**Kick-off: 24-module wall enclosure**

Electricians fitting out homes and small offices need a surface-mount distribution enclosure. It is sold without devices but ready to wire. Plan for 60,000 a year.

**Devices**
- 24 modules of 18 mm to DIN 43880, on EN 60715 TH35-7.5 rail. Noses are 45 mm high, shoulders 44 mm and handles up to 70 mm before the rail; bodies are up to 90 mm high.
- From 18 modules up, unused openings stay closed without loose parts.
- Twelve modules weigh 20 N. Clipping on a device pushes with 100 N.

**Size**
- At most 300 mm wide, 365 high, 110 deep, and 1.6 kg.
- It hangs in narrow hallways: an open door stands at most 120 mm in front.

**Wiring**
- 230/400 V, 63 A; devices lose up to 30 W.
- Two neutral and two earth groups, electrically separate. Each takes four wires to 10 mm² and two to 25 mm².
- Terminals withstand 2 N m tightening, 100 N wire pull, 100 N from a screwdriver and 50 N outward.
- 30 mm of free wiring space between devices and terminals.
- 6.3 mm, through air and over surfaces, from terminals to the enclosure's other metal.
- Five gland entries above and five below, M12 to M32, plus entries from the wall.
- Wall screws have heads up to 9 x 4 mm. No loose wire may touch them.

**Use**
- Switch positions are visible with the doors shut.
- A door opens with one finger at 5 to 20 N, passes 90 degrees, stays up, and survives a 20 N knock at its edge.
- IP41 shut; IP3X with a door open and the openings filled.
- Glow wire: 650 °C for the housing, 960 °C for parts holding live metal.
- Wiring is reached only with a screwdriver, and devices stay in place meanwhile.

We have moulding, press and machine shops and an assembly line. Suppliers offer castings, extrusions, strip, turned parts, rubber, sheet metal, fasteners and printing.

# The design

**Two rows fit the wall space**

Twenty-four modules in one row are 24 × 18 = 432 mm wide, against a limit of 300. Two rows of twelve need 216 mm each. I set them 132 mm apart, which leaves 42 mm between devices 90 mm high. Three rows of eight would add another 132 mm to a 328 mm enclosure, and 460 mm exceeds the 365 limit. The outside becomes 270 × 328 mm.

The devices fix the depth. The rail's back stands 12.1 mm off the wall and its lips at 19.6 mm. The window panel's back is 45 mm further out, 1 mm clear of the shoulders. Handles reach 89.6 mm. The lowest door surface over a nose is at about 92 mm, and the bulged doors bring the whole to 97 mm.

**An insulating shell that comes off in front of the wiring**

A sheet steel box has about 0.28 m² of surface. At 1 mm that is 2.2 kg before anything goes in, and it would need earthing. Flame-retardant ABS (V0) is lighter and insulates.

The housing is a tray 52 mm deep and a deep cover that slips over it. Devices, rails and terminals stay on the tray when the cover is drawn off. Four screws hold the cover, in wells behind the doors.

Main walls are 2.4 mm. Walls of 3 mm would add roughly 0.2 kg to about 1 kg of mouldings and exceed the mass limit.

At 60,000 a year both halves are injection moulded, with 1 degree of draft on the main walls. The tray needs a slide at each end for the gland knockouts. The cover's hinge pins and bead seats are shaped by the core reaching through the door pockets, so they need no slides.

**Terminals above the cable entries**

The obvious place for the terminals is the tray's floor beside the end walls. There they would block the glands: an M32 hole centred 27.5 mm off the wall occupies 11 to 44 mm of the depth. I put the terminals on carriers at the tray's rim, 52 mm out, so locknuts turn and cables pass behind them. The carrier's edge is 34 mm from a 90 mm device.

Four separate groups mean four bars, two on each carrier. Each is brass, 64 × 8 × 12 mm, with four 5 mm ways under M4 screws and a 7 mm way under an M5 screw at each end. The thinnest section, through an end way, keeps about 22 mm²: 63 A / 22 mm² = 2.9 A/mm². Bars are sawn from drawn flat, drilled and tapped, as the section is constant and only the holes differ.

The carriers hold live metal, so they are flame-retardant polycarbonate (PC V0). Bars snap under hooks; a back wall, lip and guides take the wire pull and the tightening torque. Four screws hold each carrier, so stiff cables can't unclip it.

**Rails and wall screws**

The rails are standard 1 mm section in galvanised steel, roll formed because the section is constant. They rest on ribs at the middle and near each end, 102 mm apart. A 100 N push midway gives 100 × 102 / 4 = 2,550 N mm, about 35 MPa on a section modulus of about 73 mm³.

Each wall screw sits in a raised collar, shut by a soft TPE cap, so a loose wire can't reach it. The cap's rim overhangs the collar by 0.5 mm, so a nail can lift it.

**Doors that stay short when open**

A side-hinged door as wide as a row would swing out more than 200 mm, and so would one lift-up door over both rows. Two lift-up doors, each 115 mm high, reach about 95 mm beyond the closed front. A drop-down door would have the same reach, but its weight would pull it open if a catch wore. Hinged at the top, it hangs shut.

Smoked PC shows the switch positions and can spring. Each door has a thin ear at every corner. Beads on the lower ears stand about 0.5 mm into the recess's side walls and latch the door. Beads on the upper ears rub on the walls and click out over the cover's face near 95 degrees. They then hold up a weight of about 1 N acting 50 mm from the hinge. The door stops at 104 degrees. This saves a spring and a separate latch, but leaves the feel to small moulded sizes.

The hinge is two 6 mm pins on the cover, reaching 1.6 mm into the door's cheeks. A 20 N knock at the edge of an open door puts an estimated 150 N on each pin, as the stop lies close to the hinge. Bearing pressure is 150 / (6 × 1.6) = 16 MPa.

**Keeping wires and drips out without a gasket**

Doors sit in recesses with 0.3 to 0.5 mm at each side. A sill closes the way behind the finger scoop. A gutter in each door's upper rim carries drips out beyond both ends of the window. The cover overlaps the tray's rim with 0.3 mm of play.

Each window is 218 × 46 mm, but three half-module blanks at each end leave 164 mm open, enough for nine modules. The installer breaks out more as needed. Gland knockouts are double, so five at each end cover M12 to M32. Below, a notch in the cover bares them. Above, where drips fall, break-out tabs stay closed until used.

**Bought parts and assembly**

All screws are standard: M4 × 12 and M5 × 12 for terminals, and tapping screws for cover, carriers and rails.

Everything goes in from the front. Screw the carriers to the tray, snap in the bars and run in their screws. Add the rails and their screws, then press in the caps. Fit the cover and its four screws. Last, hold each door 30 degrees open and push it over its pins.

**Check against the brief**

- Capacity: met, two rows of twelve. Handles of 70 mm clear the door by about 2.6 mm.
- Unused openings: met from 18 modules up, by the blanks.
- Rail loads: met, about 35 MPa in the rail (yield roughly 140 MPa or more) and 100 / (1.2 × 24) = 3.5 MPa on a rib (ABS yields at about 40 MPa) under the 100 N push; the 20 N row weight is smaller.
- Size: met, 270 × 328 × 97 mm against 300 × 365 × 110 mm.
- Mass: not shown yet. 1.45 kg is under a tenth below the 1.6 kg limit, and has to be worked out again with the density of the chosen V0 grade.
- Open door: met, about 95 mm in front against 120 mm, and 104 degrees of travel against 90.
- Terminal groups and wire sizes: met in the bars, but the room under the cover with 25 mm² cores is not shown yet. Each pair is separate as sold, so an installer who wants one group has to loop the bars. With 25 mm² cores clamped, the heads of the end screws come within about 1 mm of the cover; that gap has to be worked out for the core that squashes least before release.
- Current: 2.9 A/mm² at the thinnest section; temperature rise to be tested.
- Tightening, wire pull, screwdriver and outward loads: to be tested, above all the 1.5 mm of brass under each way. At 2 N m an M4 screw thrusts with about 2,000 / (0.2 × 4) = 2,500 N, so the bending of that brass and the screw's strength grade must be settled by calculation first.
- Wiring space: met, 34 mm against 30 mm.
- Insulation distance: met, 8.7 mm from a bar to the nearest carrier screw head, against 6.3 mm.
- Entries: met, five double knockouts at each end and six in the back.
- Wall screws: met, a 9 × 4 mm head lies under its cap anywhere in the slot.
- Heat: 30 W / (0.19 m² × 6 W/m²K) is about 26 K at the wall. There are no vents, so the air inside is hotter still; its rise is to be calculated against the devices' rated temperature, then tested.
- Visible switches: met, through the smoked doors.
- Door force and staying up: to be tested. I expect about 12 N, but it depends on ear, cheek and shell springing together.
- Door knock: to be tested; the pressure on the pins is low.
- IP41 and IP3X: to be tested. With no gasket, both rest on moulded gaps and tight cable entries.
- Glow wire: to be tested on moulded parts.
- Access: met, four screws free the cover and devices stay on the tray.

design.py (build123d, millimetres) builds the pieces and their assembly, and ends with product, the parts list, where each made piece names the folder of its shop programs. Its other words: bodies: what moves as one, the first standing still; joins: how the copies of a body hold; joints: a tree, each at 0 in the pose drawn; holds_by: the pair that keeps a setting, or hand, or load; stops: copies that meet at the end of a range; followers: pushed along until they touch; order: each copy with the way it comes from, and how far; show: about six seconds of the product at work; stands: false if it is held, hung or bolted down; mounted: what a wall, door or bench holds; limbs: a latch, tab or flap that bends as part of its piece; carries: the load of its use; yearly: how many are made in a year; spec: the ratings, loads, sizes and flows of such a product; turn: leaves its place by turning; tools: tool points with their payload.

FILE: design.py
"""Surface-mount distribution enclosure: two rows of twelve modules behind lift-up doors."""
from math import radians, tan

from build123d import *


# The pieces are drawn lying on the wall: X across, Y upward, Z out of the wall.
SIDES = (-1, 1)
DRAFT, RIB_DRAFT, SHUT_DRAFT, STEP_DRAFT = 1, 0.5, 3, 5
WALL, RIB, WEB, GROOVE = 2.4, 1.2, 0.6, 1  # main wall, rib tip, break-out web and its groove
FIT, STEP = 0.3, 0.1  # play between mouldings, and the step where two parts of a mould meet

# Cover
WIDTH, HEIGHT = 270, 328
END_DEPTH, BOW, BOW_SPREAD = 78, 11, 110
CORNER_R, EDGE_R, BLEND = 4, 2.5, 0.6
RIM_Z = 0.5  # the skirt stays clear of the wall
ROW_Y = 66
RECESS_W, RECESS_H, RECESS_Z = 238, 115.8, 70
PANEL_W, PANEL_H, PANEL_Z = 220, 54, 67
WINDOW_W, WINDOW_H = 218, 46  # DIN 43880: twelve modules of 18, noses 45 high
BLANK_W, BLANKS = 9, 3
SCOOP_R, SCOOP_FLAT, SCOOP_END_R, SCOOP_RISE = 8.5, 31, 17, 0.5
SILL_R, SILL_H = 170, 5.8  # the shut door rests on this arched step
SCREW_X, WELL_D, WELL_WALL, SCREW_HOLE = 115, 7.5, 1.5, 4  # ISO 7049: the head of an ST3.5 is 7 across at most
WELL_CUP = 1.5  # the foot of each well reaches so far over its post
POCKET_L, POCKET_W, POCKET_GAP = 25, 3.2, 1  # closed pockets for the doors' ears
BEAD_SEAT_L, BEAD_SEAT_T, BEAD_RAMP = 3.6, 1.2, 2.8  # a bead leaves its seat up a ramp
NOTCH_W, NOTCH_Z = 236, 49.5  # bares the knockouts on the underside
TAB_T, TAB_XS = 1.8, (32, 80, NOTCH_W / 2)  # break-out tabs over the upper knockouts, scored from inside

# Door, about the middle of its chord
DOOR_W, DOOR_H, DOOR_BULGE, DOOR_WALL = RECESS_W - 2 * FIT, 115, 10.5, 2.4
DOOR_Z, DOOR_TILT = 86.6, 2.4
DOOR_SWING = 104  # until its face meets the upper edge of the recess
CHEEK_T, CHEEK_Z, CHEEK_R = 3, -7, 1.8
EAR_Y, EAR_ROOT, EAR_TIP, EAR_Z, EAR_R, EAR_T = 45, 19, 10, -19, 2.5, 1.3
DOOR_RIM_W, DOOR_RIM_Z = 224, -7  # the rim ends beyond the window but short of the cheeks, which have to spring
GUTTER_W, GUTTER_H = 3, 3.2  # in the rim: it takes drips that pass the door's upper edge out to both sides
FLANGE_Z, LIFT_W, EDGE_LIFT, FLANGE_LIFT = -8.5, 84, 1, 3.5
PIVOT_Y, PIVOT_Z, PIN_D, PIN_GRIP, SWING_R = 49.4, -3.4, 6, 1.6, 8.2
FIT_ANGLE, PIN_SNAP, PIN_LEAD, PIN_BARB_W = 30, 0.7, 11, 3  # held so far open, the door snaps over its pins
BEAD_Z, BEAD_D, BEAD_TOP, CATCH_H, STAY_H = -16.5, 4.2, 0.8, 0.8, 1

# Base, a tray that the cover's skirt hides
BASE_DEPTH, BASE_R = 52, 2.6
BASE_W, BASE_H = (size - 2 * (WALL + FIT + BASE_DEPTH * tan(radians(DRAFT))) for size in (WIDTH, HEIGHT))
POST_D, POST_PILOT, POST_GRIP, POST_CORE, POST_LEAD = 7.4, 2.6, 14, 4.5, 1
BOSS_D, BOSS_PILOT, BOSS_FLOOR, RAIL_RIB_L = 7.8, 2.9, 1.7, 24
FIXING_X, FIXING_Y, FIXING_W, FIXING_L = 100, 119, 5, 11
COLLAR_D, COLLAR_WALL, COLLAR_Z = 16, 1.5, 10.5  # round each wall screw, for a head of 9 x 4
CAP_T, CAP_SKIRT, CAP_GRIP = 1.5, 3, 0.5
KNOCKOUTS = ((0, 32.4, 20.4), (59, 25.4, 16.4), (97, 20.4, 12.4))  # x, outer and inner hole, for glands M32 to M12
KNOCKOUT_Z, OUTER_WEB = 27.5, 0.9  # an M32 locknut turns between floor and carrier; the inner disc breaks out first
REAR_X, REAR_Y, REAR_D = 50, 126, 32.4  # cable entries from the wall
GUSSET_YS, GUSSET_H, GUSSET_REACH = (22, 104), 44, 9

# Rail: EN 60715 TH35-7.5
RAIL_W, RAIL_H, RAIL_TROUGH, RAIL_T, RAIL_R = 35, 7.5, 27, 1, 0.8
RAIL_L, RAIL_SCREW_X, RAIL_SLOT_L, RAIL_SLOT_W = 220, 102, 7, 4.5
SHOULDER = 45  # DIN 43880: a device's shoulder stands 44 before the rail, which leaves 1 behind the panel
RAIL_Z = PANEL_Z - WALL - SHOULDER - RAIL_H

BAR_L, BAR_W, BAR_H, BAR_FLOOR, MOUTH = 64, 8, 12, 1.5, 0.3
WAYS, WAY_PITCH, WIRE_D, CLAMP_D = 4, 9, 5, 4  # outgoing wires to 10 mm2
FEED_X, FEED_D, FEED_CLAMP_D = 24, 7, 5  # at both ends, to 25 mm2: the supply, and the installer's loop to the next bar
CLAMP_L, CLAMP_RISE = 12, 2.1  # a screw's tip meets the floor of its way while its head stands so far clear

# The carriers are screwed on along the end walls, 34 from a device 90 high, and the cables pass behind them
CARRIER_Y, CARRIER_L, CARRIER_W, CARRIER_T, CARRIER_SCREW_XS = 151.5, 256, 15, 2, (32, 120)
CARRIER_BACK = 8.5  # from the bars' axis to the edge that lies on the rim of the base
BAR_X, BAR_PLAY = sum(CARRIER_SCREW_XS) / 2, FIT / 2
BACK_H, LIP_H, GUIDE_L, GUIDE_H = 14, 1.2, 7, 6
HOOK_L, HOOK_W, ARM_T, BARB, BARB_L, RELIEF_L = BAR_H + BAR_PLAY, 6, 1.6, 1.4, 3, 3

ON_WALL = Location((0, 0, HEIGHT / 2), (90, 0, 0))
ENDS = [Rot(0, 0, turn) for turn in (0, 180)]
UNDERSIDE = Location((0, -BASE_H / 2, BASE_DEPTH), (90 + DRAFT, 0, 0)) * Pos(0, KNOCKOUT_Z - BASE_DEPTH)
ROWS = [(0, side * ROW_Y) for side in (1, -1)]
DOOR_SEATS = [Location((0, side * ROW_Y, DOOR_Z), (-side * DOOR_TILT, 0, 0)) for side in (1, -1)]
CARRIER_SEATS = [end * Pos(0, CARRIER_Y, BASE_DEPTH) for end in ENDS]
QUADRANTS = [(a, b) for b in (1, -1) for a in SIDES]
COVER_SCREWS = [(a * SCREW_X, b * ROW_Y) for a, b in QUADRANTS]
RAIL_SCREWS = [(a * RAIL_SCREW_X, b * ROW_Y) for a, b in QUADRANTS]
CARRIER_SCREWS = [(a * x, b * CARRIER_Y) for a, b in QUADRANTS for x in CARRIER_SCREW_XS]
FIXINGS = [Location((a * FIXING_X, b * FIXING_Y, 0), 90 if b > 0 else 0) for a, b in QUADRANTS]  # upright slots above, level ones below
WAY_XS, FEED_XS = [(i - (WAYS - 1) / 2) * WAY_PITCH for i in range(WAYS)], [side * FEED_X for side in SIDES]
WAY_KINDS = ((WAY_XS, WIRE_D, CLAMP_D), (FEED_XS, FEED_D, FEED_CLAMP_D))
HOOKS = [Location((a * BAR_X - b * (BAR_L / 2 + BAR_PLAY), 0, CARRIER_T), (0, 0, 90 - 90 * b)) for a, b in QUADRANTS]


def block(length, width, z_tip, z_root, draft=RIB_DRAFT, corner=0, edge=0):
    """A drafted block, length x width at z_tip, that widens toward z_root; its corners and its tip's edges may be rounded."""
    rise = abs(z_tip - z_root)
    grow = 2 * rise * tan(radians(draft))
    root = Plane((0, 0, z_root), (1, 0, 0), (0, 0, z_tip - z_root))
    with BuildPart() as part:
        with BuildSketch(root):
            Rectangle(length + grow, width + grow)
        extrude(amount=rise, taper=draft)
        if corner:
            fillet(part.edges().group_by(Axis.Z)[1], corner)
        if edge:
            fillet(part.faces().sort_by(Axis(root.origin, root.z_dir))[-1].edges(), edge)
    return part.part


def peg(d, z_tip, z_root, draft=RIB_DRAFT):
    """A drafted round, d across at z_tip, that widens toward z_root."""
    rise = abs(z_tip - z_root)
    return Solid.make_cone(d / 2 + rise * tan(radians(draft)), d / 2, rise, Plane((0, 0, z_root), z_dir=(0, 0, z_tip - z_root)))


def on_cover(seat, y, z):
    """Where a point in the middle plane of a shut door lies on the cover."""
    return (seat * Pos(0, y, z)).position


def scoop(grow):
    """The hollow for the finger, a roll with tapered ends."""
    end_r = SCOOP_END_R + grow
    with BuildPart() as part:
        with BuildSketch():
            with Locations((0, SCOOP_R - SCOOP_END_R)):
                SlotCenterToCenter(SCOOP_FLAT, 2 * end_r)
            split(bisect_by=Plane.XZ, keep=Keep.BOTTOM)
        revolve(axis=Axis.X)
    return part.part


def pocket_z(seat, end):
    """The floor of the pockets for a door's upper (1) or lower (-1) ears."""
    return on_cover(seat, end * EAR_Y, EAR_Z).Z - POCKET_GAP


def recess(seat, inset, front):
    """The hollow for one door, about its middle, with a closed pocket in each corner."""
    def sunk_to(z, edge=0):
        grow = 2 * (inset - (RECESS_Z - z) * tan(radians(RIB_DRAFT)))
        return block(RECESS_W + grow, RECESS_H + grow, z - inset, front, corner=BLEND + FIT + inset, edge=edge)

    corner = block(2 * (POCKET_W + inset), 2 * (POCKET_L + inset), BASE_DEPTH + WALL, RECESS_Z + WALL)
    corners = [Pos(a * RECESS_W / 2, b * RECESS_H / 2) * corner for a, b in QUADRANTS]
    return (sunk_to(RECESS_Z, BLEND + inset) - corners) + [sunk_to(pocket_z(seat, end)) & place for place, (_, end) in zip(corners, QUADRANTS)]


def cover_body(inset):
    """The cover as a solid, inset from its outer faces: 0 is its outside, WALL the room in it."""
    half, ends, crown, front = HEIGHT / 2, END_DEPTH - inset, END_DEPTH + BOW * 4 / 3 - inset, END_DEPTH + 2 * BOW
    with BuildPart() as part:
        with BuildSketch(Plane.XY.offset(RIM_Z)):
            Rectangle(WIDTH - 2 * inset, HEIGHT - 2 * inset)
        extrude(amount=front, taper=DRAFT)
        fillet(part.edges().group_by(Axis.Z)[1], CORNER_R - inset)
        with BuildSketch(Plane.YZ.offset(-WIDTH)):
            with BuildLine():
                Bezier((-half, ends), (-BOW_SPREAD, crown), (BOW_SPREAD, crown), (half, ends))
                Polyline((half, ends), (half, 0), (-half, 0), (-half, ends))
            make_face()
        extrude(amount=2 * WIDTH, mode=Mode.INTERSECT)
        fillet(part.faces().sort_by(Axis.Z)[-1].edges(), max(EDGE_R - inset, 1))

        # Door recesses, each with a sill, a finger scoop and a sunk window panel
        sill = Pos(0, SILL_H - SILL_R - RECESS_H / 2) * peg(2 * (SILL_R - inset), FLANGE_Z - inset, 2 * EAR_Z, DOOR_TILT + DRAFT)
        add([Pos(row) * recess(seat, inset, front) - seat * sill for row, seat in zip(ROWS, DOOR_SEATS)], mode=Mode.SUBTRACT)
        fillet([edge for wire in part.faces().filter_by(GeomType.EXTRUSION).sort_by(SortBy.AREA)[-1].inner_wires() for edge in wire.edges()], BLEND)
        with Locations(*[on_cover(seat, -RECESS_H / 2, SCOOP_RISE) for seat in DOOR_SEATS]):
            add(scoop(inset), mode=Mode.SUBTRACT)
        with Locations(*ROWS):
            add(block(PANEL_W + 2 * inset, PANEL_H + 2 * inset, PANEL_Z - inset, RECESS_Z + 1, STEP_DRAFT), mode=Mode.SUBTRACT)
    return part.part


def bead_seat(side, depth):
    """A shallow groove in a recess's side, about the bead that lies in it, which runs out backward by depth."""
    half = BEAD_SEAT_L / 2
    outline = [(0, half), (BEAD_SEAT_T, half), (BEAD_SEAT_T, -half / 2), (0, -half / 2 - BEAD_RAMP)]
    with BuildPart() as part:
        with BuildSketch(Plane.XY.offset(-depth)):
            Polygon(*[(side * x, y) for x, y in outline[::-side]], align=None)
        extrude(amount=depth + half, taper=RIB_DRAFT)
    return part.part


def cover_reliefs():
    """What is formed from behind: the notch, the upper tabs, the undersides of the hinge pins and the seats of the beads."""
    with BuildPart() as tabs:
        with BuildSketch(Location((0, HEIGHT / 2 - WALL, 0), (DRAFT, 0, 0))):
            Rectangle(NOTCH_W, 2 * (WALL - TAB_T))
            with Locations(*[(side * x, 0) for x in TAB_XS for side in SIDES]):
                RegularPolygon(WALL - WEB, 4)
        extrude(amount=NOTCH_Z)
    reliefs = [tabs.part, Pos(0, -HEIGHT / 2) * block(NOTCH_W, 4 * WALL, NOTCH_Z, 0, SHUT_DRAFT)]

    # Only slits are left in the pockets, behind the ears, and the 2.5 mm probe of IP3X passes none
    pin_tip, wall_x = DOOR_W / 2 - PIN_GRIP, RECESS_W / 2
    for seat in DOOR_SEATS:
        pivot = on_cover(seat, PIVOT_Y, PIVOT_Z)
        pin_root = wall_x + (pivot.Z - RECESS_Z) * tan(radians(RIB_DRAFT))
        under_pin = block(pin_root - pin_tip + STEP / 2, PIN_D + STEP, pivot.Z, pocket_z(seat, 1) - WALL)
        reliefs += [Pos(side * (pin_tip + pin_root) / 2, pivot.Y) * under_pin for side in SIDES]
        for side, end in QUADRANTS:
            bead = on_cover(seat, end * EAR_Y, BEAD_Z)
            reliefs.append(Pos(side * (wall_x - STEP), bead.Y, bead.Z) * bead_seat(side, bead.Z - pocket_z(seat, end) + WALL))
    return reliefs


def make_cover():
    open_w, web_z = WINDOW_W - 2 * BLANKS * BLANK_W, PANEL_Z - WALL + WEB
    with BuildPart() as cover:
        add(cover_body(0))
        with BuildPart(mode=Mode.SUBTRACT):
            add(cover_body(WALL))
            with Locations(*COVER_SCREWS):
                add(peg(WELL_D + 2 * WELL_WALL, BASE_DEPTH - WELL_CUP, RECESS_Z), mode=Mode.SUBTRACT)

        # Device windows, with half-module blanks on thin webs at both ends
        with Locations(*ROWS):
            add(block(WINDOW_W, WINDOW_H, web_z, PANEL_Z + 1, STEP_DRAFT), mode=Mode.SUBTRACT)
            with Locations(*[(side * ((open_w - GROOVE) / 2 + (i + 0.5) * BLANK_W), 0) for side in SIDES for i in range(BLANKS)]):
                add(block(BLANK_W - GROOVE - FIT, WINDOW_H - 2 * GROOVE - FIT, PANEL_Z, web_z, STEP_DRAFT))
            add(block(open_w, WINDOW_H, web_z - 2 * WEB, PANEL_Z + 1), mode=Mode.SUBTRACT)

        # Screw wells, whose cupped feet find the posts of the base
        with Locations(*COVER_SCREWS):
            add(peg(WELL_D, BASE_DEPTH + WALL, RECESS_Z + BLEND), mode=Mode.SUBTRACT)
            add(peg(SCREW_HOLE, BASE_DEPTH, BASE_DEPTH + WALL), mode=Mode.SUBTRACT)
            add(peg(POST_D + FIT, BASE_DEPTH, BASE_DEPTH - WELL_CUP, 2 * STEP_DRAFT), mode=Mode.SUBTRACT)

        # Cable ways, bead seats and hinge pins
        add(cover_reliefs(), mode=Mode.SUBTRACT)
        with BuildPart(mode=Mode.PRIVATE) as pin:
            with BuildSketch(Plane.YZ.offset(DOOR_W / 2 - PIN_GRIP)):
                Circle(PIN_D / 2)
            extrude(amount=PIN_GRIP + WALL)
            mirror(about=Plane.YZ)
        with Locations(*[on_cover(seat, PIVOT_Y, PIVOT_Z) for seat in DOOR_SEATS]):
            add(pin.part)
    return cover.part


def door_arc(inset):
    """The cylinder that the door's face lies on, inset from it."""
    radius = ((DOOR_H / 2) ** 2 + DOOR_BULGE ** 2) / (2 * DOOR_BULGE)
    return Solid.make_cylinder(radius - inset, 2 * DOOR_W, Plane((-DOOR_W, 0, DOOR_BULGE - radius), (0, 0, -1), (1, 0, 0)))


def lifted_strip(y0, y1, lift):
    """A strip across the door from y0 to y1, which rises by lift in the middle."""
    half = DOOR_W / 2 - CHEEK_T - DOOR_WALL
    with BuildSketch() as strip:
        with BuildLine():
            for y in (y0, y1):
                Spline((-LIFT_W / 2, y), (0, y + lift), (LIFT_W / 2, y), tangents=((1, 0), (1, 0)))
            for side in SIDES:
                Polyline((side * LIFT_W / 2, y0), (side * half, y0), (side * half, y1), (side * LIFT_W / 2, y1))
        make_face()
    return strip.sketch


def pivot_eyes():
    """The blind hole in each cheek, and the flared groove from behind in which the pin rides over a ramped barb."""
    depth, funnel = PIN_GRIP + FIT, SWING_R + 1
    eye = Pos(DOOR_W / 2, PIVOT_Y, PIVOT_Z) * Rot(FIT_ANGLE, 0, 0) * Rot(0, 90, 0)
    with BuildPart() as eyes:
        with BuildSketch(eye):
            Polygon((0, -PIN_D / 2 - STEP), (funnel, -PIN_D / 2 - 1), (funnel, PIN_D / 2 + 1), (0, PIN_D / 2 + STEP), align=None)
        extrude(amount=depth, both=True)
        with Locations(eye * Location(((PIN_D + FIT) / 2, 0, PIN_SNAP - PIN_GRIP), (0, PIN_LEAD, 0))):
            Box(4 * PIN_D, PIN_BARB_W, PIN_D, align=(Align.CENTER, Align.CENTER, Align.MAX), mode=Mode.SUBTRACT)
        with Locations(eye):
            Cylinder((PIN_D + FIT) / 2, 2 * depth)
        mirror(about=Plane.YZ)
    return eyes.part


def make_door():
    half, side_x = DOOR_H / 2, DOOR_W / 2
    cheek = [(half, 0), (half - FIT, CHEEK_Z), (EAR_Y + EAR_TIP / 2, EAR_Z), (EAR_Y - EAR_TIP / 2, EAR_Z), (half - EAR_ROOT, CHEEK_Z)]
    inside = [(side_x - CHEEK_T - FIT, DOOR_BULGE), (side_x - CHEEK_T, CHEEK_Z), (side_x - EAR_T - FIT, CHEEK_Z - 4), (side_x - EAR_T, EAR_Z - 1)]
    with BuildPart() as door:
        # A bulged shell between two cheeks, with a springy ear at each corner
        with BuildSketch(Plane.YZ) as outline:
            with BuildLine():
                ThreePointArc((-half, 0), (0, DOOR_BULGE), (half, 0))
                Polyline(*cheek, *[(-y, z) for y, z in reversed(cheek)])
            make_face()
            fillet(outline.vertices().filter_by_position(Axis.Y, EAR_Z - 1, CHEEK_Z), EAR_R)
        extrude(amount=DOOR_W / 2, both=True)
        fillet(door.edges().filter_by(GeomType.CIRCLE).group_by(SortBy.LENGTH)[-1], CHEEK_R)
        with BuildPart(mode=Mode.SUBTRACT) as room:
            with BuildSketch(Plane.XZ.offset(-half - 1)):
                Polygon(*reversed(inside), *[(-x, z) for x, z in inside], align=None)
            extrude(amount=DOOR_H + 2)
            add(door_arc(DOOR_WALL), mode=Mode.INTERSECT)
            fillet(room.edges().filter_by(GeomType.ELLIPSE), BLEND)

            # Round the pivot each cheek keeps its full thickness
            for side in SIDES:
                with BuildSketch(Plane((side * inside[1][0], PIVOT_Y, CHEEK_Z), (0, 1, 0), (side * (DOOR_BULGE - CHEEK_Z), 0, FIT))):
                    with Locations((0, side * (PIVOT_Z - CHEEK_Z))):
                        Circle(SWING_R + FIT)
                extrude(amount=CHEEK_T, mode=Mode.SUBTRACT)

        # Upper rim with its gutter; above the pivot the door is rounded, to clear the recess as it swings
        with Locations((0, half - (GUTTER_H + RIB + STEP) / 2)):
            add(block(DOOR_RIM_W, GUTTER_H + RIB, DOOR_RIM_Z, -FIT))
        with Locations(Location((0, half, DOOR_RIM_Z + RIB + GUTTER_W / 2), (-90, 0, 0))):
            add(block(DOOR_RIM_W + 1, GUTTER_W, -GUTTER_H, 1, DRAFT), mode=Mode.SUBTRACT)
        with BuildSketch(Plane.YZ.offset(-DOOR_W)):
            with Locations(Location((PIVOT_Y, PIVOT_Z), -SHUT_DRAFT)):
                Rectangle(2 * SWING_R, DOOR_H, align=(Align.MIN, Align.CENTER))
                Circle(SWING_R, mode=Mode.SUBTRACT)
        extrude(amount=2 * DOOR_W, mode=Mode.SUBTRACT)

        # Lower flange, lifted in the middle behind a lip for the finger
        root, tip = FIT - half, 2 * FIT - half
        sections = [Pos(0, 0, FLANGE_Z) * lifted_strip(tip, tip + RIB, FLANGE_LIFT), Pos(0, 0, 3) * lifted_strip(root, root + RIB + 2 * FIT, FLANGE_LIFT)]
        add(Solid.make_loft([section.wire() for section in sections], ruled=True) & door_arc(DOOR_WALL / 2))
        extrude(lifted_strip(-half - 5, -half - STEP, EDGE_LIFT), amount=DOOR_BULGE, both=True, mode=Mode.SUBTRACT)

        # Pivot eyes; the lower beads latch the door shut, the upper ones hold it open
        add(pivot_eyes(), mode=Mode.SUBTRACT)
        for y, height in ((-EAR_Y, CATCH_H), (EAR_Y, STAY_H)):
            with Locations(*[Plane((side * side_x, y, BEAD_Z), z_dir=(side, 0, 0)) for side in SIDES]):
                Cone(BEAD_D / 2, BEAD_TOP / 2, height, align=(Align.CENTER, Align.CENTER, Align.MIN))
    return door.part


def tray(inset):
    """The base as a solid, inset from its outside: 0 is its outside, WALL the room in it."""
    less, corner = 2 * (inset + (BASE_DEPTH - inset) * tan(radians(DRAFT))), BASE_R - inset / 2
    return block(BASE_W - less, BASE_H - less, inset, BASE_DEPTH, DRAFT, corner, corner - FIT)


def gusset():
    """A triangular rib that reaches along +X from a wall at x = 0."""
    with BuildPart() as part:
        add(block(4 * GUSSET_REACH, RIB, GUSSET_H, WALL / 2))
        with BuildSketch(Plane.XZ):
            Polygon((-WALL / 2, 0), (GUSSET_REACH, 0), (1, GUSSET_H), (-WALL / 2, GUSSET_H), align=None)
        extrude(amount=WALL, both=True, mode=Mode.INTERSECT)
    return part.part


def ring_groove(d, depth):
    """A break-out groove about Z, sunk from z = 0; what breaks out leaves a hole of d."""
    with BuildPart() as part:
        with BuildSketch(Plane.XZ):
            Polygon((d / 2 - GROOVE, -depth), (d / 2, -depth), (d / 2 + FIT, 1), (d / 2 - GROOVE - FIT, 1), align=None)
        revolve(axis=Axis.Z)
    return part.part


def gland_knockouts():
    """The grooves of the concentric knockouts in the base's lower and upper wall."""
    return [end * UNDERSIDE * Pos(place, 0) * ring_groove(d, WALL - web) for end in ENDS for x, outer, inner in KNOCKOUTS
            for place in {-x, x} for d, web in ((outer, OUTER_WEB), (inner, WEB))]


def make_base():
    side_x, end_y, sunk, core_z = BASE_W / 2 - WALL, BASE_H / 2 - WALL, WALL / 2, BASE_DEPTH - POST_GRIP
    with BuildPart() as base:
        add(tray(0))
        add(tray(WALL), mode=Mode.SUBTRACT)

        # Posts for the cover and the carriers, cored from behind; the carriers' join the end walls by a hollow web
        with GridLocations(SCREW_X + side_x, 2 * ROW_Y, 2, 2):
            add(block(side_x - SCREW_X + 1, RIB, GUSSET_H, sunk))
        with Locations(*COVER_SCREWS, *CARRIER_SCREWS):
            add(peg(POST_D, BASE_DEPTH, sunk))
        for x in CARRIER_SCREW_XS:
            with GridLocations(2 * x, CARRIER_Y + end_y, 2, 2):
                add(block(RIB, end_y - CARRIER_Y + 1, BASE_DEPTH, core_z))
                add(block(POST_D - FIT, end_y - CARRIER_Y, core_z + RIB, sunk))
                add(block(POST_CORE - FIT, end_y - CARRIER_Y - WALL, core_z, 0), mode=Mode.SUBTRACT)
        with Locations(*COVER_SCREWS, *CARRIER_SCREWS):
            add(peg(POST_CORE, core_z, 0), mode=Mode.SUBTRACT)
            add(peg(POST_PILOT, core_z, BASE_DEPTH), mode=Mode.SUBTRACT)
            add(peg(POST_PILOT, BASE_DEPTH - POST_LEAD, BASE_DEPTH, 30), mode=Mode.SUBTRACT)

        # Rail bosses, and the ribs that the rails lie on
        with Locations(*RAIL_SCREWS, *ROWS):
            add(block(RIB, RAIL_RIB_L, RAIL_Z, sunk))
        with Locations(*RAIL_SCREWS):
            add(peg(BOSS_D, RAIL_Z, sunk))
            add(peg(BOSS_PILOT, BOSS_FLOOR, RAIL_Z), mode=Mode.SUBTRACT)

        # Gussets along the sides
        with PolarLocations(side_x, 2), Locations(*[Location((0, side * y), 180) for y in GUSSET_YS for side in SIDES]):
            add(gusset())

        # Slotted wall fixings, each in a collar for its cap
        with Locations(*FIXINGS):
            add(peg(COLLAR_D + 2 * COLLAR_WALL, COLLAR_Z, sunk))
            add(peg(COLLAR_D, WALL + WEB, COLLAR_Z), mode=Mode.SUBTRACT)
        with BuildSketch():
            with Locations(*FIXINGS):
                SlotOverall(FIXING_L, FIXING_W)
        extrude(amount=WALL + WEB, mode=Mode.SUBTRACT)

        # Knockouts
        with Locations((0, 0, WALL)), GridLocations(2 * REAR_X, REAR_Y, 2, 3):
            add(ring_groove(REAR_D, WALL - WEB), mode=Mode.SUBTRACT)
        add(gland_knockouts(), mode=Mode.SUBTRACT)
    return base.part


def make_screw_cap():
    """A soft plug that shuts a wall screw off from the wiring; its rim overhangs the collar, for a nail."""
    rim, plug = COLLAR_D / 2 + COLLAR_WALL + CAP_GRIP, (COLLAR_D + CAP_GRIP) / 2
    with BuildPart() as cap:
        with BuildSketch(Plane.XZ):
            Polygon((0, 0), (plug - CAP_T, 0), (plug - CAP_T + STEP, -CAP_SKIRT), (plug - CAP_GRIP, -CAP_SKIRT), (plug, 1 - CAP_SKIRT),
                    (plug, 0), (rim, 0), (rim - STEP, CAP_T), (0, CAP_T), align=None)
        revolve(axis=Axis.Z)
    return cap.part


def make_rail():
    lip, web = RAIL_W / 2, RAIL_TROUGH / 2
    outer, inner = ((web, 0), (web - RAIL_T, RAIL_H)), ((web, RAIL_H - RAIL_T), (web - RAIL_T, RAIL_T))
    with BuildPart() as rail:
        with BuildSketch(Plane.YZ) as section:
            Polygon((0, 0), outer[0], inner[0], (lip, RAIL_H - RAIL_T), (lip, RAIL_H), outer[1], inner[1], (0, RAIL_T), align=None)
            for corners, radius in ((outer, RAIL_R + RAIL_T), (inner, RAIL_R)):
                fillet([section.vertices().sort_by_distance(corner)[0] for corner in corners], radius)
            mirror(about=Plane.YZ)
        extrude(amount=RAIL_L / 2, both=True)
        with BuildSketch():
            with GridLocations(2 * RAIL_SCREW_X, 0, 2, 1):
                SlotOverall(RAIL_SLOT_L, RAIL_SLOT_W)
        extrude(amount=RAIL_T, mode=Mode.SUBTRACT)
    return rail.part


def make_terminal_bar():
    with BuildPart() as bar:
        Box(BAR_L, BAR_W, BAR_H, align=(Align.CENTER, Align.CENTER, Align.MIN))
        for xs, wire_d, clamp_d in WAY_KINDS:
            wire_z = BAR_FLOOR + wire_d / 2
            with Locations(*[Location((x, -BAR_W / 2, wire_z), (90, 0, 0)) for x in xs]):
                CounterSinkHole(wire_d / 2, wire_d / 2 + MOUTH, counter_sink_angle=90)
            with Locations(*[(x, 0, BAR_H) for x in xs]):
                CounterSinkHole(clamp_d / 2, clamp_d / 2 + MOUTH, BAR_H - wire_z, counter_sink_angle=90)
    return bar.part


def hook():
    """An arm up Z with its face on x = 0, and a barb toward +X with a lead-in."""
    tip = HOOK_L + BARB_L
    with BuildPart() as part:
        with BuildSketch(Plane.XZ):
            Polygon((0, 0), (0, HOOK_L), (BARB, HOOK_L), (BARB, HOOK_L + 0.5), (-FIT, tip), (FIT - ARM_T, tip), (-ARM_T - FIT, 0), align=None)
        extrude(amount=HOOK_W, both=True)
        add(block(4 * ARM_T, HOOK_W - FIT, tip, 0), mode=Mode.INTERSECT)
    return part.part


def barb_reliefs():
    """The ways through the carrier by which the undersides of its barbs are moulded."""
    return [place * Pos(RELIEF_L / 2, 0) * block(RELIEF_L, HOOK_W + STEP, HOOK_L, -CARRIER_T) for place in HOOKS]


def make_terminal_carrier():
    wall_y = BAR_W / 2 + BAR_PLAY + STEP + CARRIER_T / 2
    with BuildPart() as carrier:
        with Locations((0, CARRIER_BACK - CARRIER_W / 2)):
            add(block(CARRIER_L, CARRIER_W, CARRIER_T, 0))

        # A back wall that stops the wires' ends, and a lip under their mouths that takes their pull
        for y, height in ((wall_y, BACK_H), (-wall_y, LIP_H)):
            with Locations((0, y, CARRIER_T)):
                add(block(CARRIER_L - 1, CARRIER_T, height, 0))

        # Each end of a bar lies under a hook, and behind a guide that takes the screwdriver's torque
        with Locations(*HOOKS):
            add(hook())
        with Locations(*[(place.position.X, -wall_y, CARRIER_T + LIP_H) for place in HOOKS]):
            add(block(GUIDE_L, CARRIER_T - STEP, GUIDE_H - LIP_H, 0))
        add(barb_reliefs(), mode=Mode.SUBTRACT)
        with Locations(*[(side * x, 0) for x in CARRIER_SCREW_XS for side in SIDES]):
            add(peg(SCREW_HOLE, 0, CARRIER_T), mode=Mode.SUBTRACT)
    return carrier.part


def make_pan_screw(d, length, head_d, head_h, point_d, point_l):
    """A cross-recessed pan head screw; its origin lies under the head."""
    with BuildPart() as screw:
        with BuildSketch(Plane.XZ) as profile:
            Polygon((0, -length), (point_d / 2, -length), (d / 2, point_l - length), (d / 2, 0), (head_d / 2, 0), (head_d / 2, head_h), (0, head_h), align=None)
            fillet(profile.vertices().sort_by_distance((head_d / 2, head_h))[0], head_h / 2)
        revolve(axis=Axis.Z)
        with BuildSketch(Plane.XY.offset(head_h)):
            Rectangle(d, d / 4)
            Rectangle(d / 4, d)
        extrude(amount=-0.6 * head_h, mode=Mode.SUBTRACT)
    return screw.part


if __name__ == "__main__":
    base, cover, door, rail = make_base(), make_cover(), make_door(), make_rail()
    carrier, bar, cap = make_terminal_carrier(), make_terminal_bar(), make_screw_cap()
    cover_screw = make_pan_screw(3.5, 25, 6.6, 2.9, 0.7, 2.8)
    carrier_screw = make_pan_screw(3.5, 13, 6.6, 2.9, 0.7, 2.8)
    rail_screw = make_pan_screw(3.9, 9.5, 7.4, 3.2, 0.8, 3.1)
    terminal_screw = make_pan_screw(CLAMP_D, CLAMP_L, 8, 3.1, 3.1, 0.5)
    feed_screw = make_pan_screw(FEED_CLAMP_D, CLAMP_L, 9.5, 3.7, 3.8, 0.6)
    # The chamfered mouths of each bar face the devices
    bars = [ON_WALL * seat * Pos(side * BAR_X, 0, CARRIER_T) for seat in CARRIER_SEATS for side in SIDES]
    assembly = Compound(children=[
        ON_WALL * base,  # Base-1
        ON_WALL * cover,  # Cover-1
        *[ON_WALL * seat * door for seat in DOOR_SEATS],  # Door
        *[ON_WALL * Pos(x, y, RAIL_Z) * rail for x, y in ROWS],  # Rail
        *[ON_WALL * seat * carrier for seat in CARRIER_SEATS],  # Terminal carrier
        *[place * bar for place in bars],  # Terminal bar
        *[ON_WALL * place * Pos(0, 0, COLLAR_Z) * cap for place in FIXINGS],  # Screw cap
        *[place * Pos(x, 0, BAR_H + CLAMP_RISE) * terminal_screw for place in bars for x in WAY_XS],  # Terminal screw
        *[place * Pos(x, 0, BAR_H + CLAMP_RISE) * feed_screw for place in bars for x in FEED_XS],  # Feed screw
        *[ON_WALL * Pos(x, y, BASE_DEPTH + CARRIER_T) * carrier_screw for x, y in CARRIER_SCREWS],  # Carrier screw
        *[ON_WALL * Pos(x, y, RAIL_Z + RAIL_T) * rail_screw for x, y in RAIL_SCREWS],  # Rail screw
        *[ON_WALL * Pos(x, y, BASE_DEPTH + WALL) * cover_screw for x, y in COVER_SCREWS],  # Cover screw
    ])


def copies(piece, count):
    return [f"{piece}-{i + 1}" for i in range(count)]


FRONT = [0, -1, 0]
DOORS = list(zip(("upper door", "lower door"), copies("Door", 2), [ON_WALL * seat for seat in DOOR_SEATS]))
HINGES = [{"at": list((seat * Pos(0, PIVOT_Y, PIVOT_Z)).position), "axis": [-1, 0, 0]} for _, _, seat in DOORS]
# Knockouts, shut as sold, which become gland holes when they are broken out
GLANDS = [["Base-1", f"gland hole M{int(d)}", list((ON_WALL * UNDERSIDE * Pos(x, 0)).position), list((ON_WALL * UNDERSIDE).z_axis.direction)]
          for x, d, _ in KNOCKOUTS]
EARS = [{"name": f"{name} {'left' if side < 0 else 'right'} {'catch' if end < 0 else 'stay'}", "of": copy,
         "box": [[side * DOOR_W / 2 - 3, end * EAR_Y - EAR_ROOT, EAR_Z - 1], [side * DOOR_W / 2 + 3, end * EAR_Y + EAR_ROOT, CHEEK_Z - 0.1]],
         "at": list((seat * Pos(side * (DOOR_W - EAR_T) / 2, end * EAR_Y, CHEEK_Z)).position),
         "axis": list(seat.y_axis.direction * side), "range": [0, 6]}
        for name, copy, seat in DOORS for side, end in QUADRANTS]

product = {
    "name": "Surface-mount distribution enclosure, 24 modules",
    "yearly": 60000,
    "pieces": {
        "Base": {"folder": "base", "material": "ABS V0", "finish": "#f1f1f3 plastic"},
        "Cover": {"folder": "cover", "material": "ABS V0", "finish": "#f1f1f3 plastic"},
        "Door": {"folder": "door", "material": "PC", "finish": "#2b2822 clear smoked plastic"},
        "Rail": {"folder": "rail", "material": "galvanised steel DX51D", "finish": "zinc steel"},
        "Terminal carrier": {"folder": "terminal_carrier", "material": "PC V0", "finish": "light grey plastic"},
        "Terminal bar": {"folder": "terminal_bar", "material": "brass C360", "finish": "brass"},
        "Screw cap": {"folder": "screw_cap", "material": "TPE", "finish": "light grey plastic"},
        "Terminal screw": {"bought": "ISO7045 M4x12", "finish": "zinc steel"},
        "Feed screw": {"bought": "ISO7045 M5x12", "finish": "zinc steel"},
        "Carrier screw": {"bought": "TAPPING 3.5x13", "finish": "zinc steel"},
        "Rail screw": {"bought": "TAPPING 3.9x9.5", "finish": "zinc steel"},
        "Cover screw": {"bought": "TAPPING 3.5x25", "finish": "zinc steel"},
    },
    "bodies": {"housing": ["Base-1", "Cover-1"], **{name: [copy] for name, copy, _ in DOORS}},
    "joins": [*[[copy, "Base-1", "press"] for copy in copies("Screw cap", 4)],
              *[[copy, f"Terminal carrier-{i // 2 + 1}", "snap"] for i, copy in enumerate(copies("Terminal bar", 4))],
              *[[copy, "Cover-1", "snap"] for copy in copies("Door", 2)]],
    "joints": [{"name": name, "type": "hinge", "on": "housing", "moves": name, **hinge, "range": [0, DOOR_SWING],
                "holds_by": [f"{name} left stay", "Cover-1"]} for (name, _, _), hinge in zip(DOORS, HINGES)],
    "stops": [{"joint": name, "at": at, "between": [copy, "Cover-1"]} for name, copy, _ in DOORS for at in (0, DOOR_SWING)],
    "limbs": EARS,
    "followers": [{"joint": ear["name"], "between": [ear["name"], "Cover-1"], "toward": -1} for ear in EARS],
    "order": [
        {"put": ["Base-1"]},
        {"put": copies("Terminal carrier", 2), "from": FRONT, "travel": 30},
        {"put": copies("Carrier screw", 8), "from": FRONT, "travel": 40},
        {"put": copies("Terminal bar", 4), "from": FRONT, "travel": 30},
        {"put": copies("Terminal screw", 4 * WAYS) + copies("Feed screw", 8), "from": FRONT, "travel": 20},
        {"put": copies("Rail", 2), "from": FRONT, "travel": 70},
        {"put": copies("Rail screw", 4), "from": FRONT, "travel": 80},
        {"put": copies("Screw cap", 4), "from": FRONT, "travel": 70},
        {"put": ["Cover-1"], "from": FRONT, "travel": 80},
        {"put": copies("Cover screw", 4), "from": FRONT, "travel": 80},
        *[{"put": [copy], "turn": {**hinge, "angle": FIT_ANGLE}, "from": FRONT, "travel": 30} for (_, copy, _), hinge in zip(DOORS, HINGES)],
    ],
    "show": [{"move": {"upper door": DOOR_SWING - 2}, "seconds": 1.5}, {"move": {"lower door": DOOR_SWING - 2}, "seconds": 1.5},
             {"move": {"lower door": 0}, "seconds": 1.5}, {"move": {"upper door": 0}, "seconds": 1.5}],
    "carries": [{"on": [copy], "newtons": 20} for copy in copies("Rail", 2)],  # twelve breakers a row
    "stands": False,
    "mounted": ["Base-1"],
    # Sold empty: the current, the fault current and the watts are what the installer's devices may bring
    "spec": {"size": [WIDTH, 97, HEIGHT], "grams": 1450, "ip": 41,  # with the doors shut
             "volts": 400, "amps": 63, "hz": 50, "ka": 6, "bil_kv": 4, "watts_lost": 30,
             "loads": [{"on": "Rail-1", "newtons": 100, "way": [0, 1, 0]},  # a device is clipped on
                       {"on": "Terminal bar-1", "newtons": 100, "way": [0, 1, 0]},  # a screwdriver bears on a terminal
                       {"on": "Terminal bar-1", "newtons": 50, "way": FRONT},  # a stiff core is dressed forward
                       {"on": "Terminal bar-1", "newtons": 100, "way": [0, 0, -1]}],  # IEC 60999: the pull on a wire of 16 mm2
             "swap": {"pull": FRONT, "grip": "Cover-1", "release": "four screws", "live": False, "tools": True},
             "mates": [*[[copy, "DIN rail"] for copy in copies("Rail", 2)], ["Cover-1", "modular device window 46"], *GLANDS]},
}
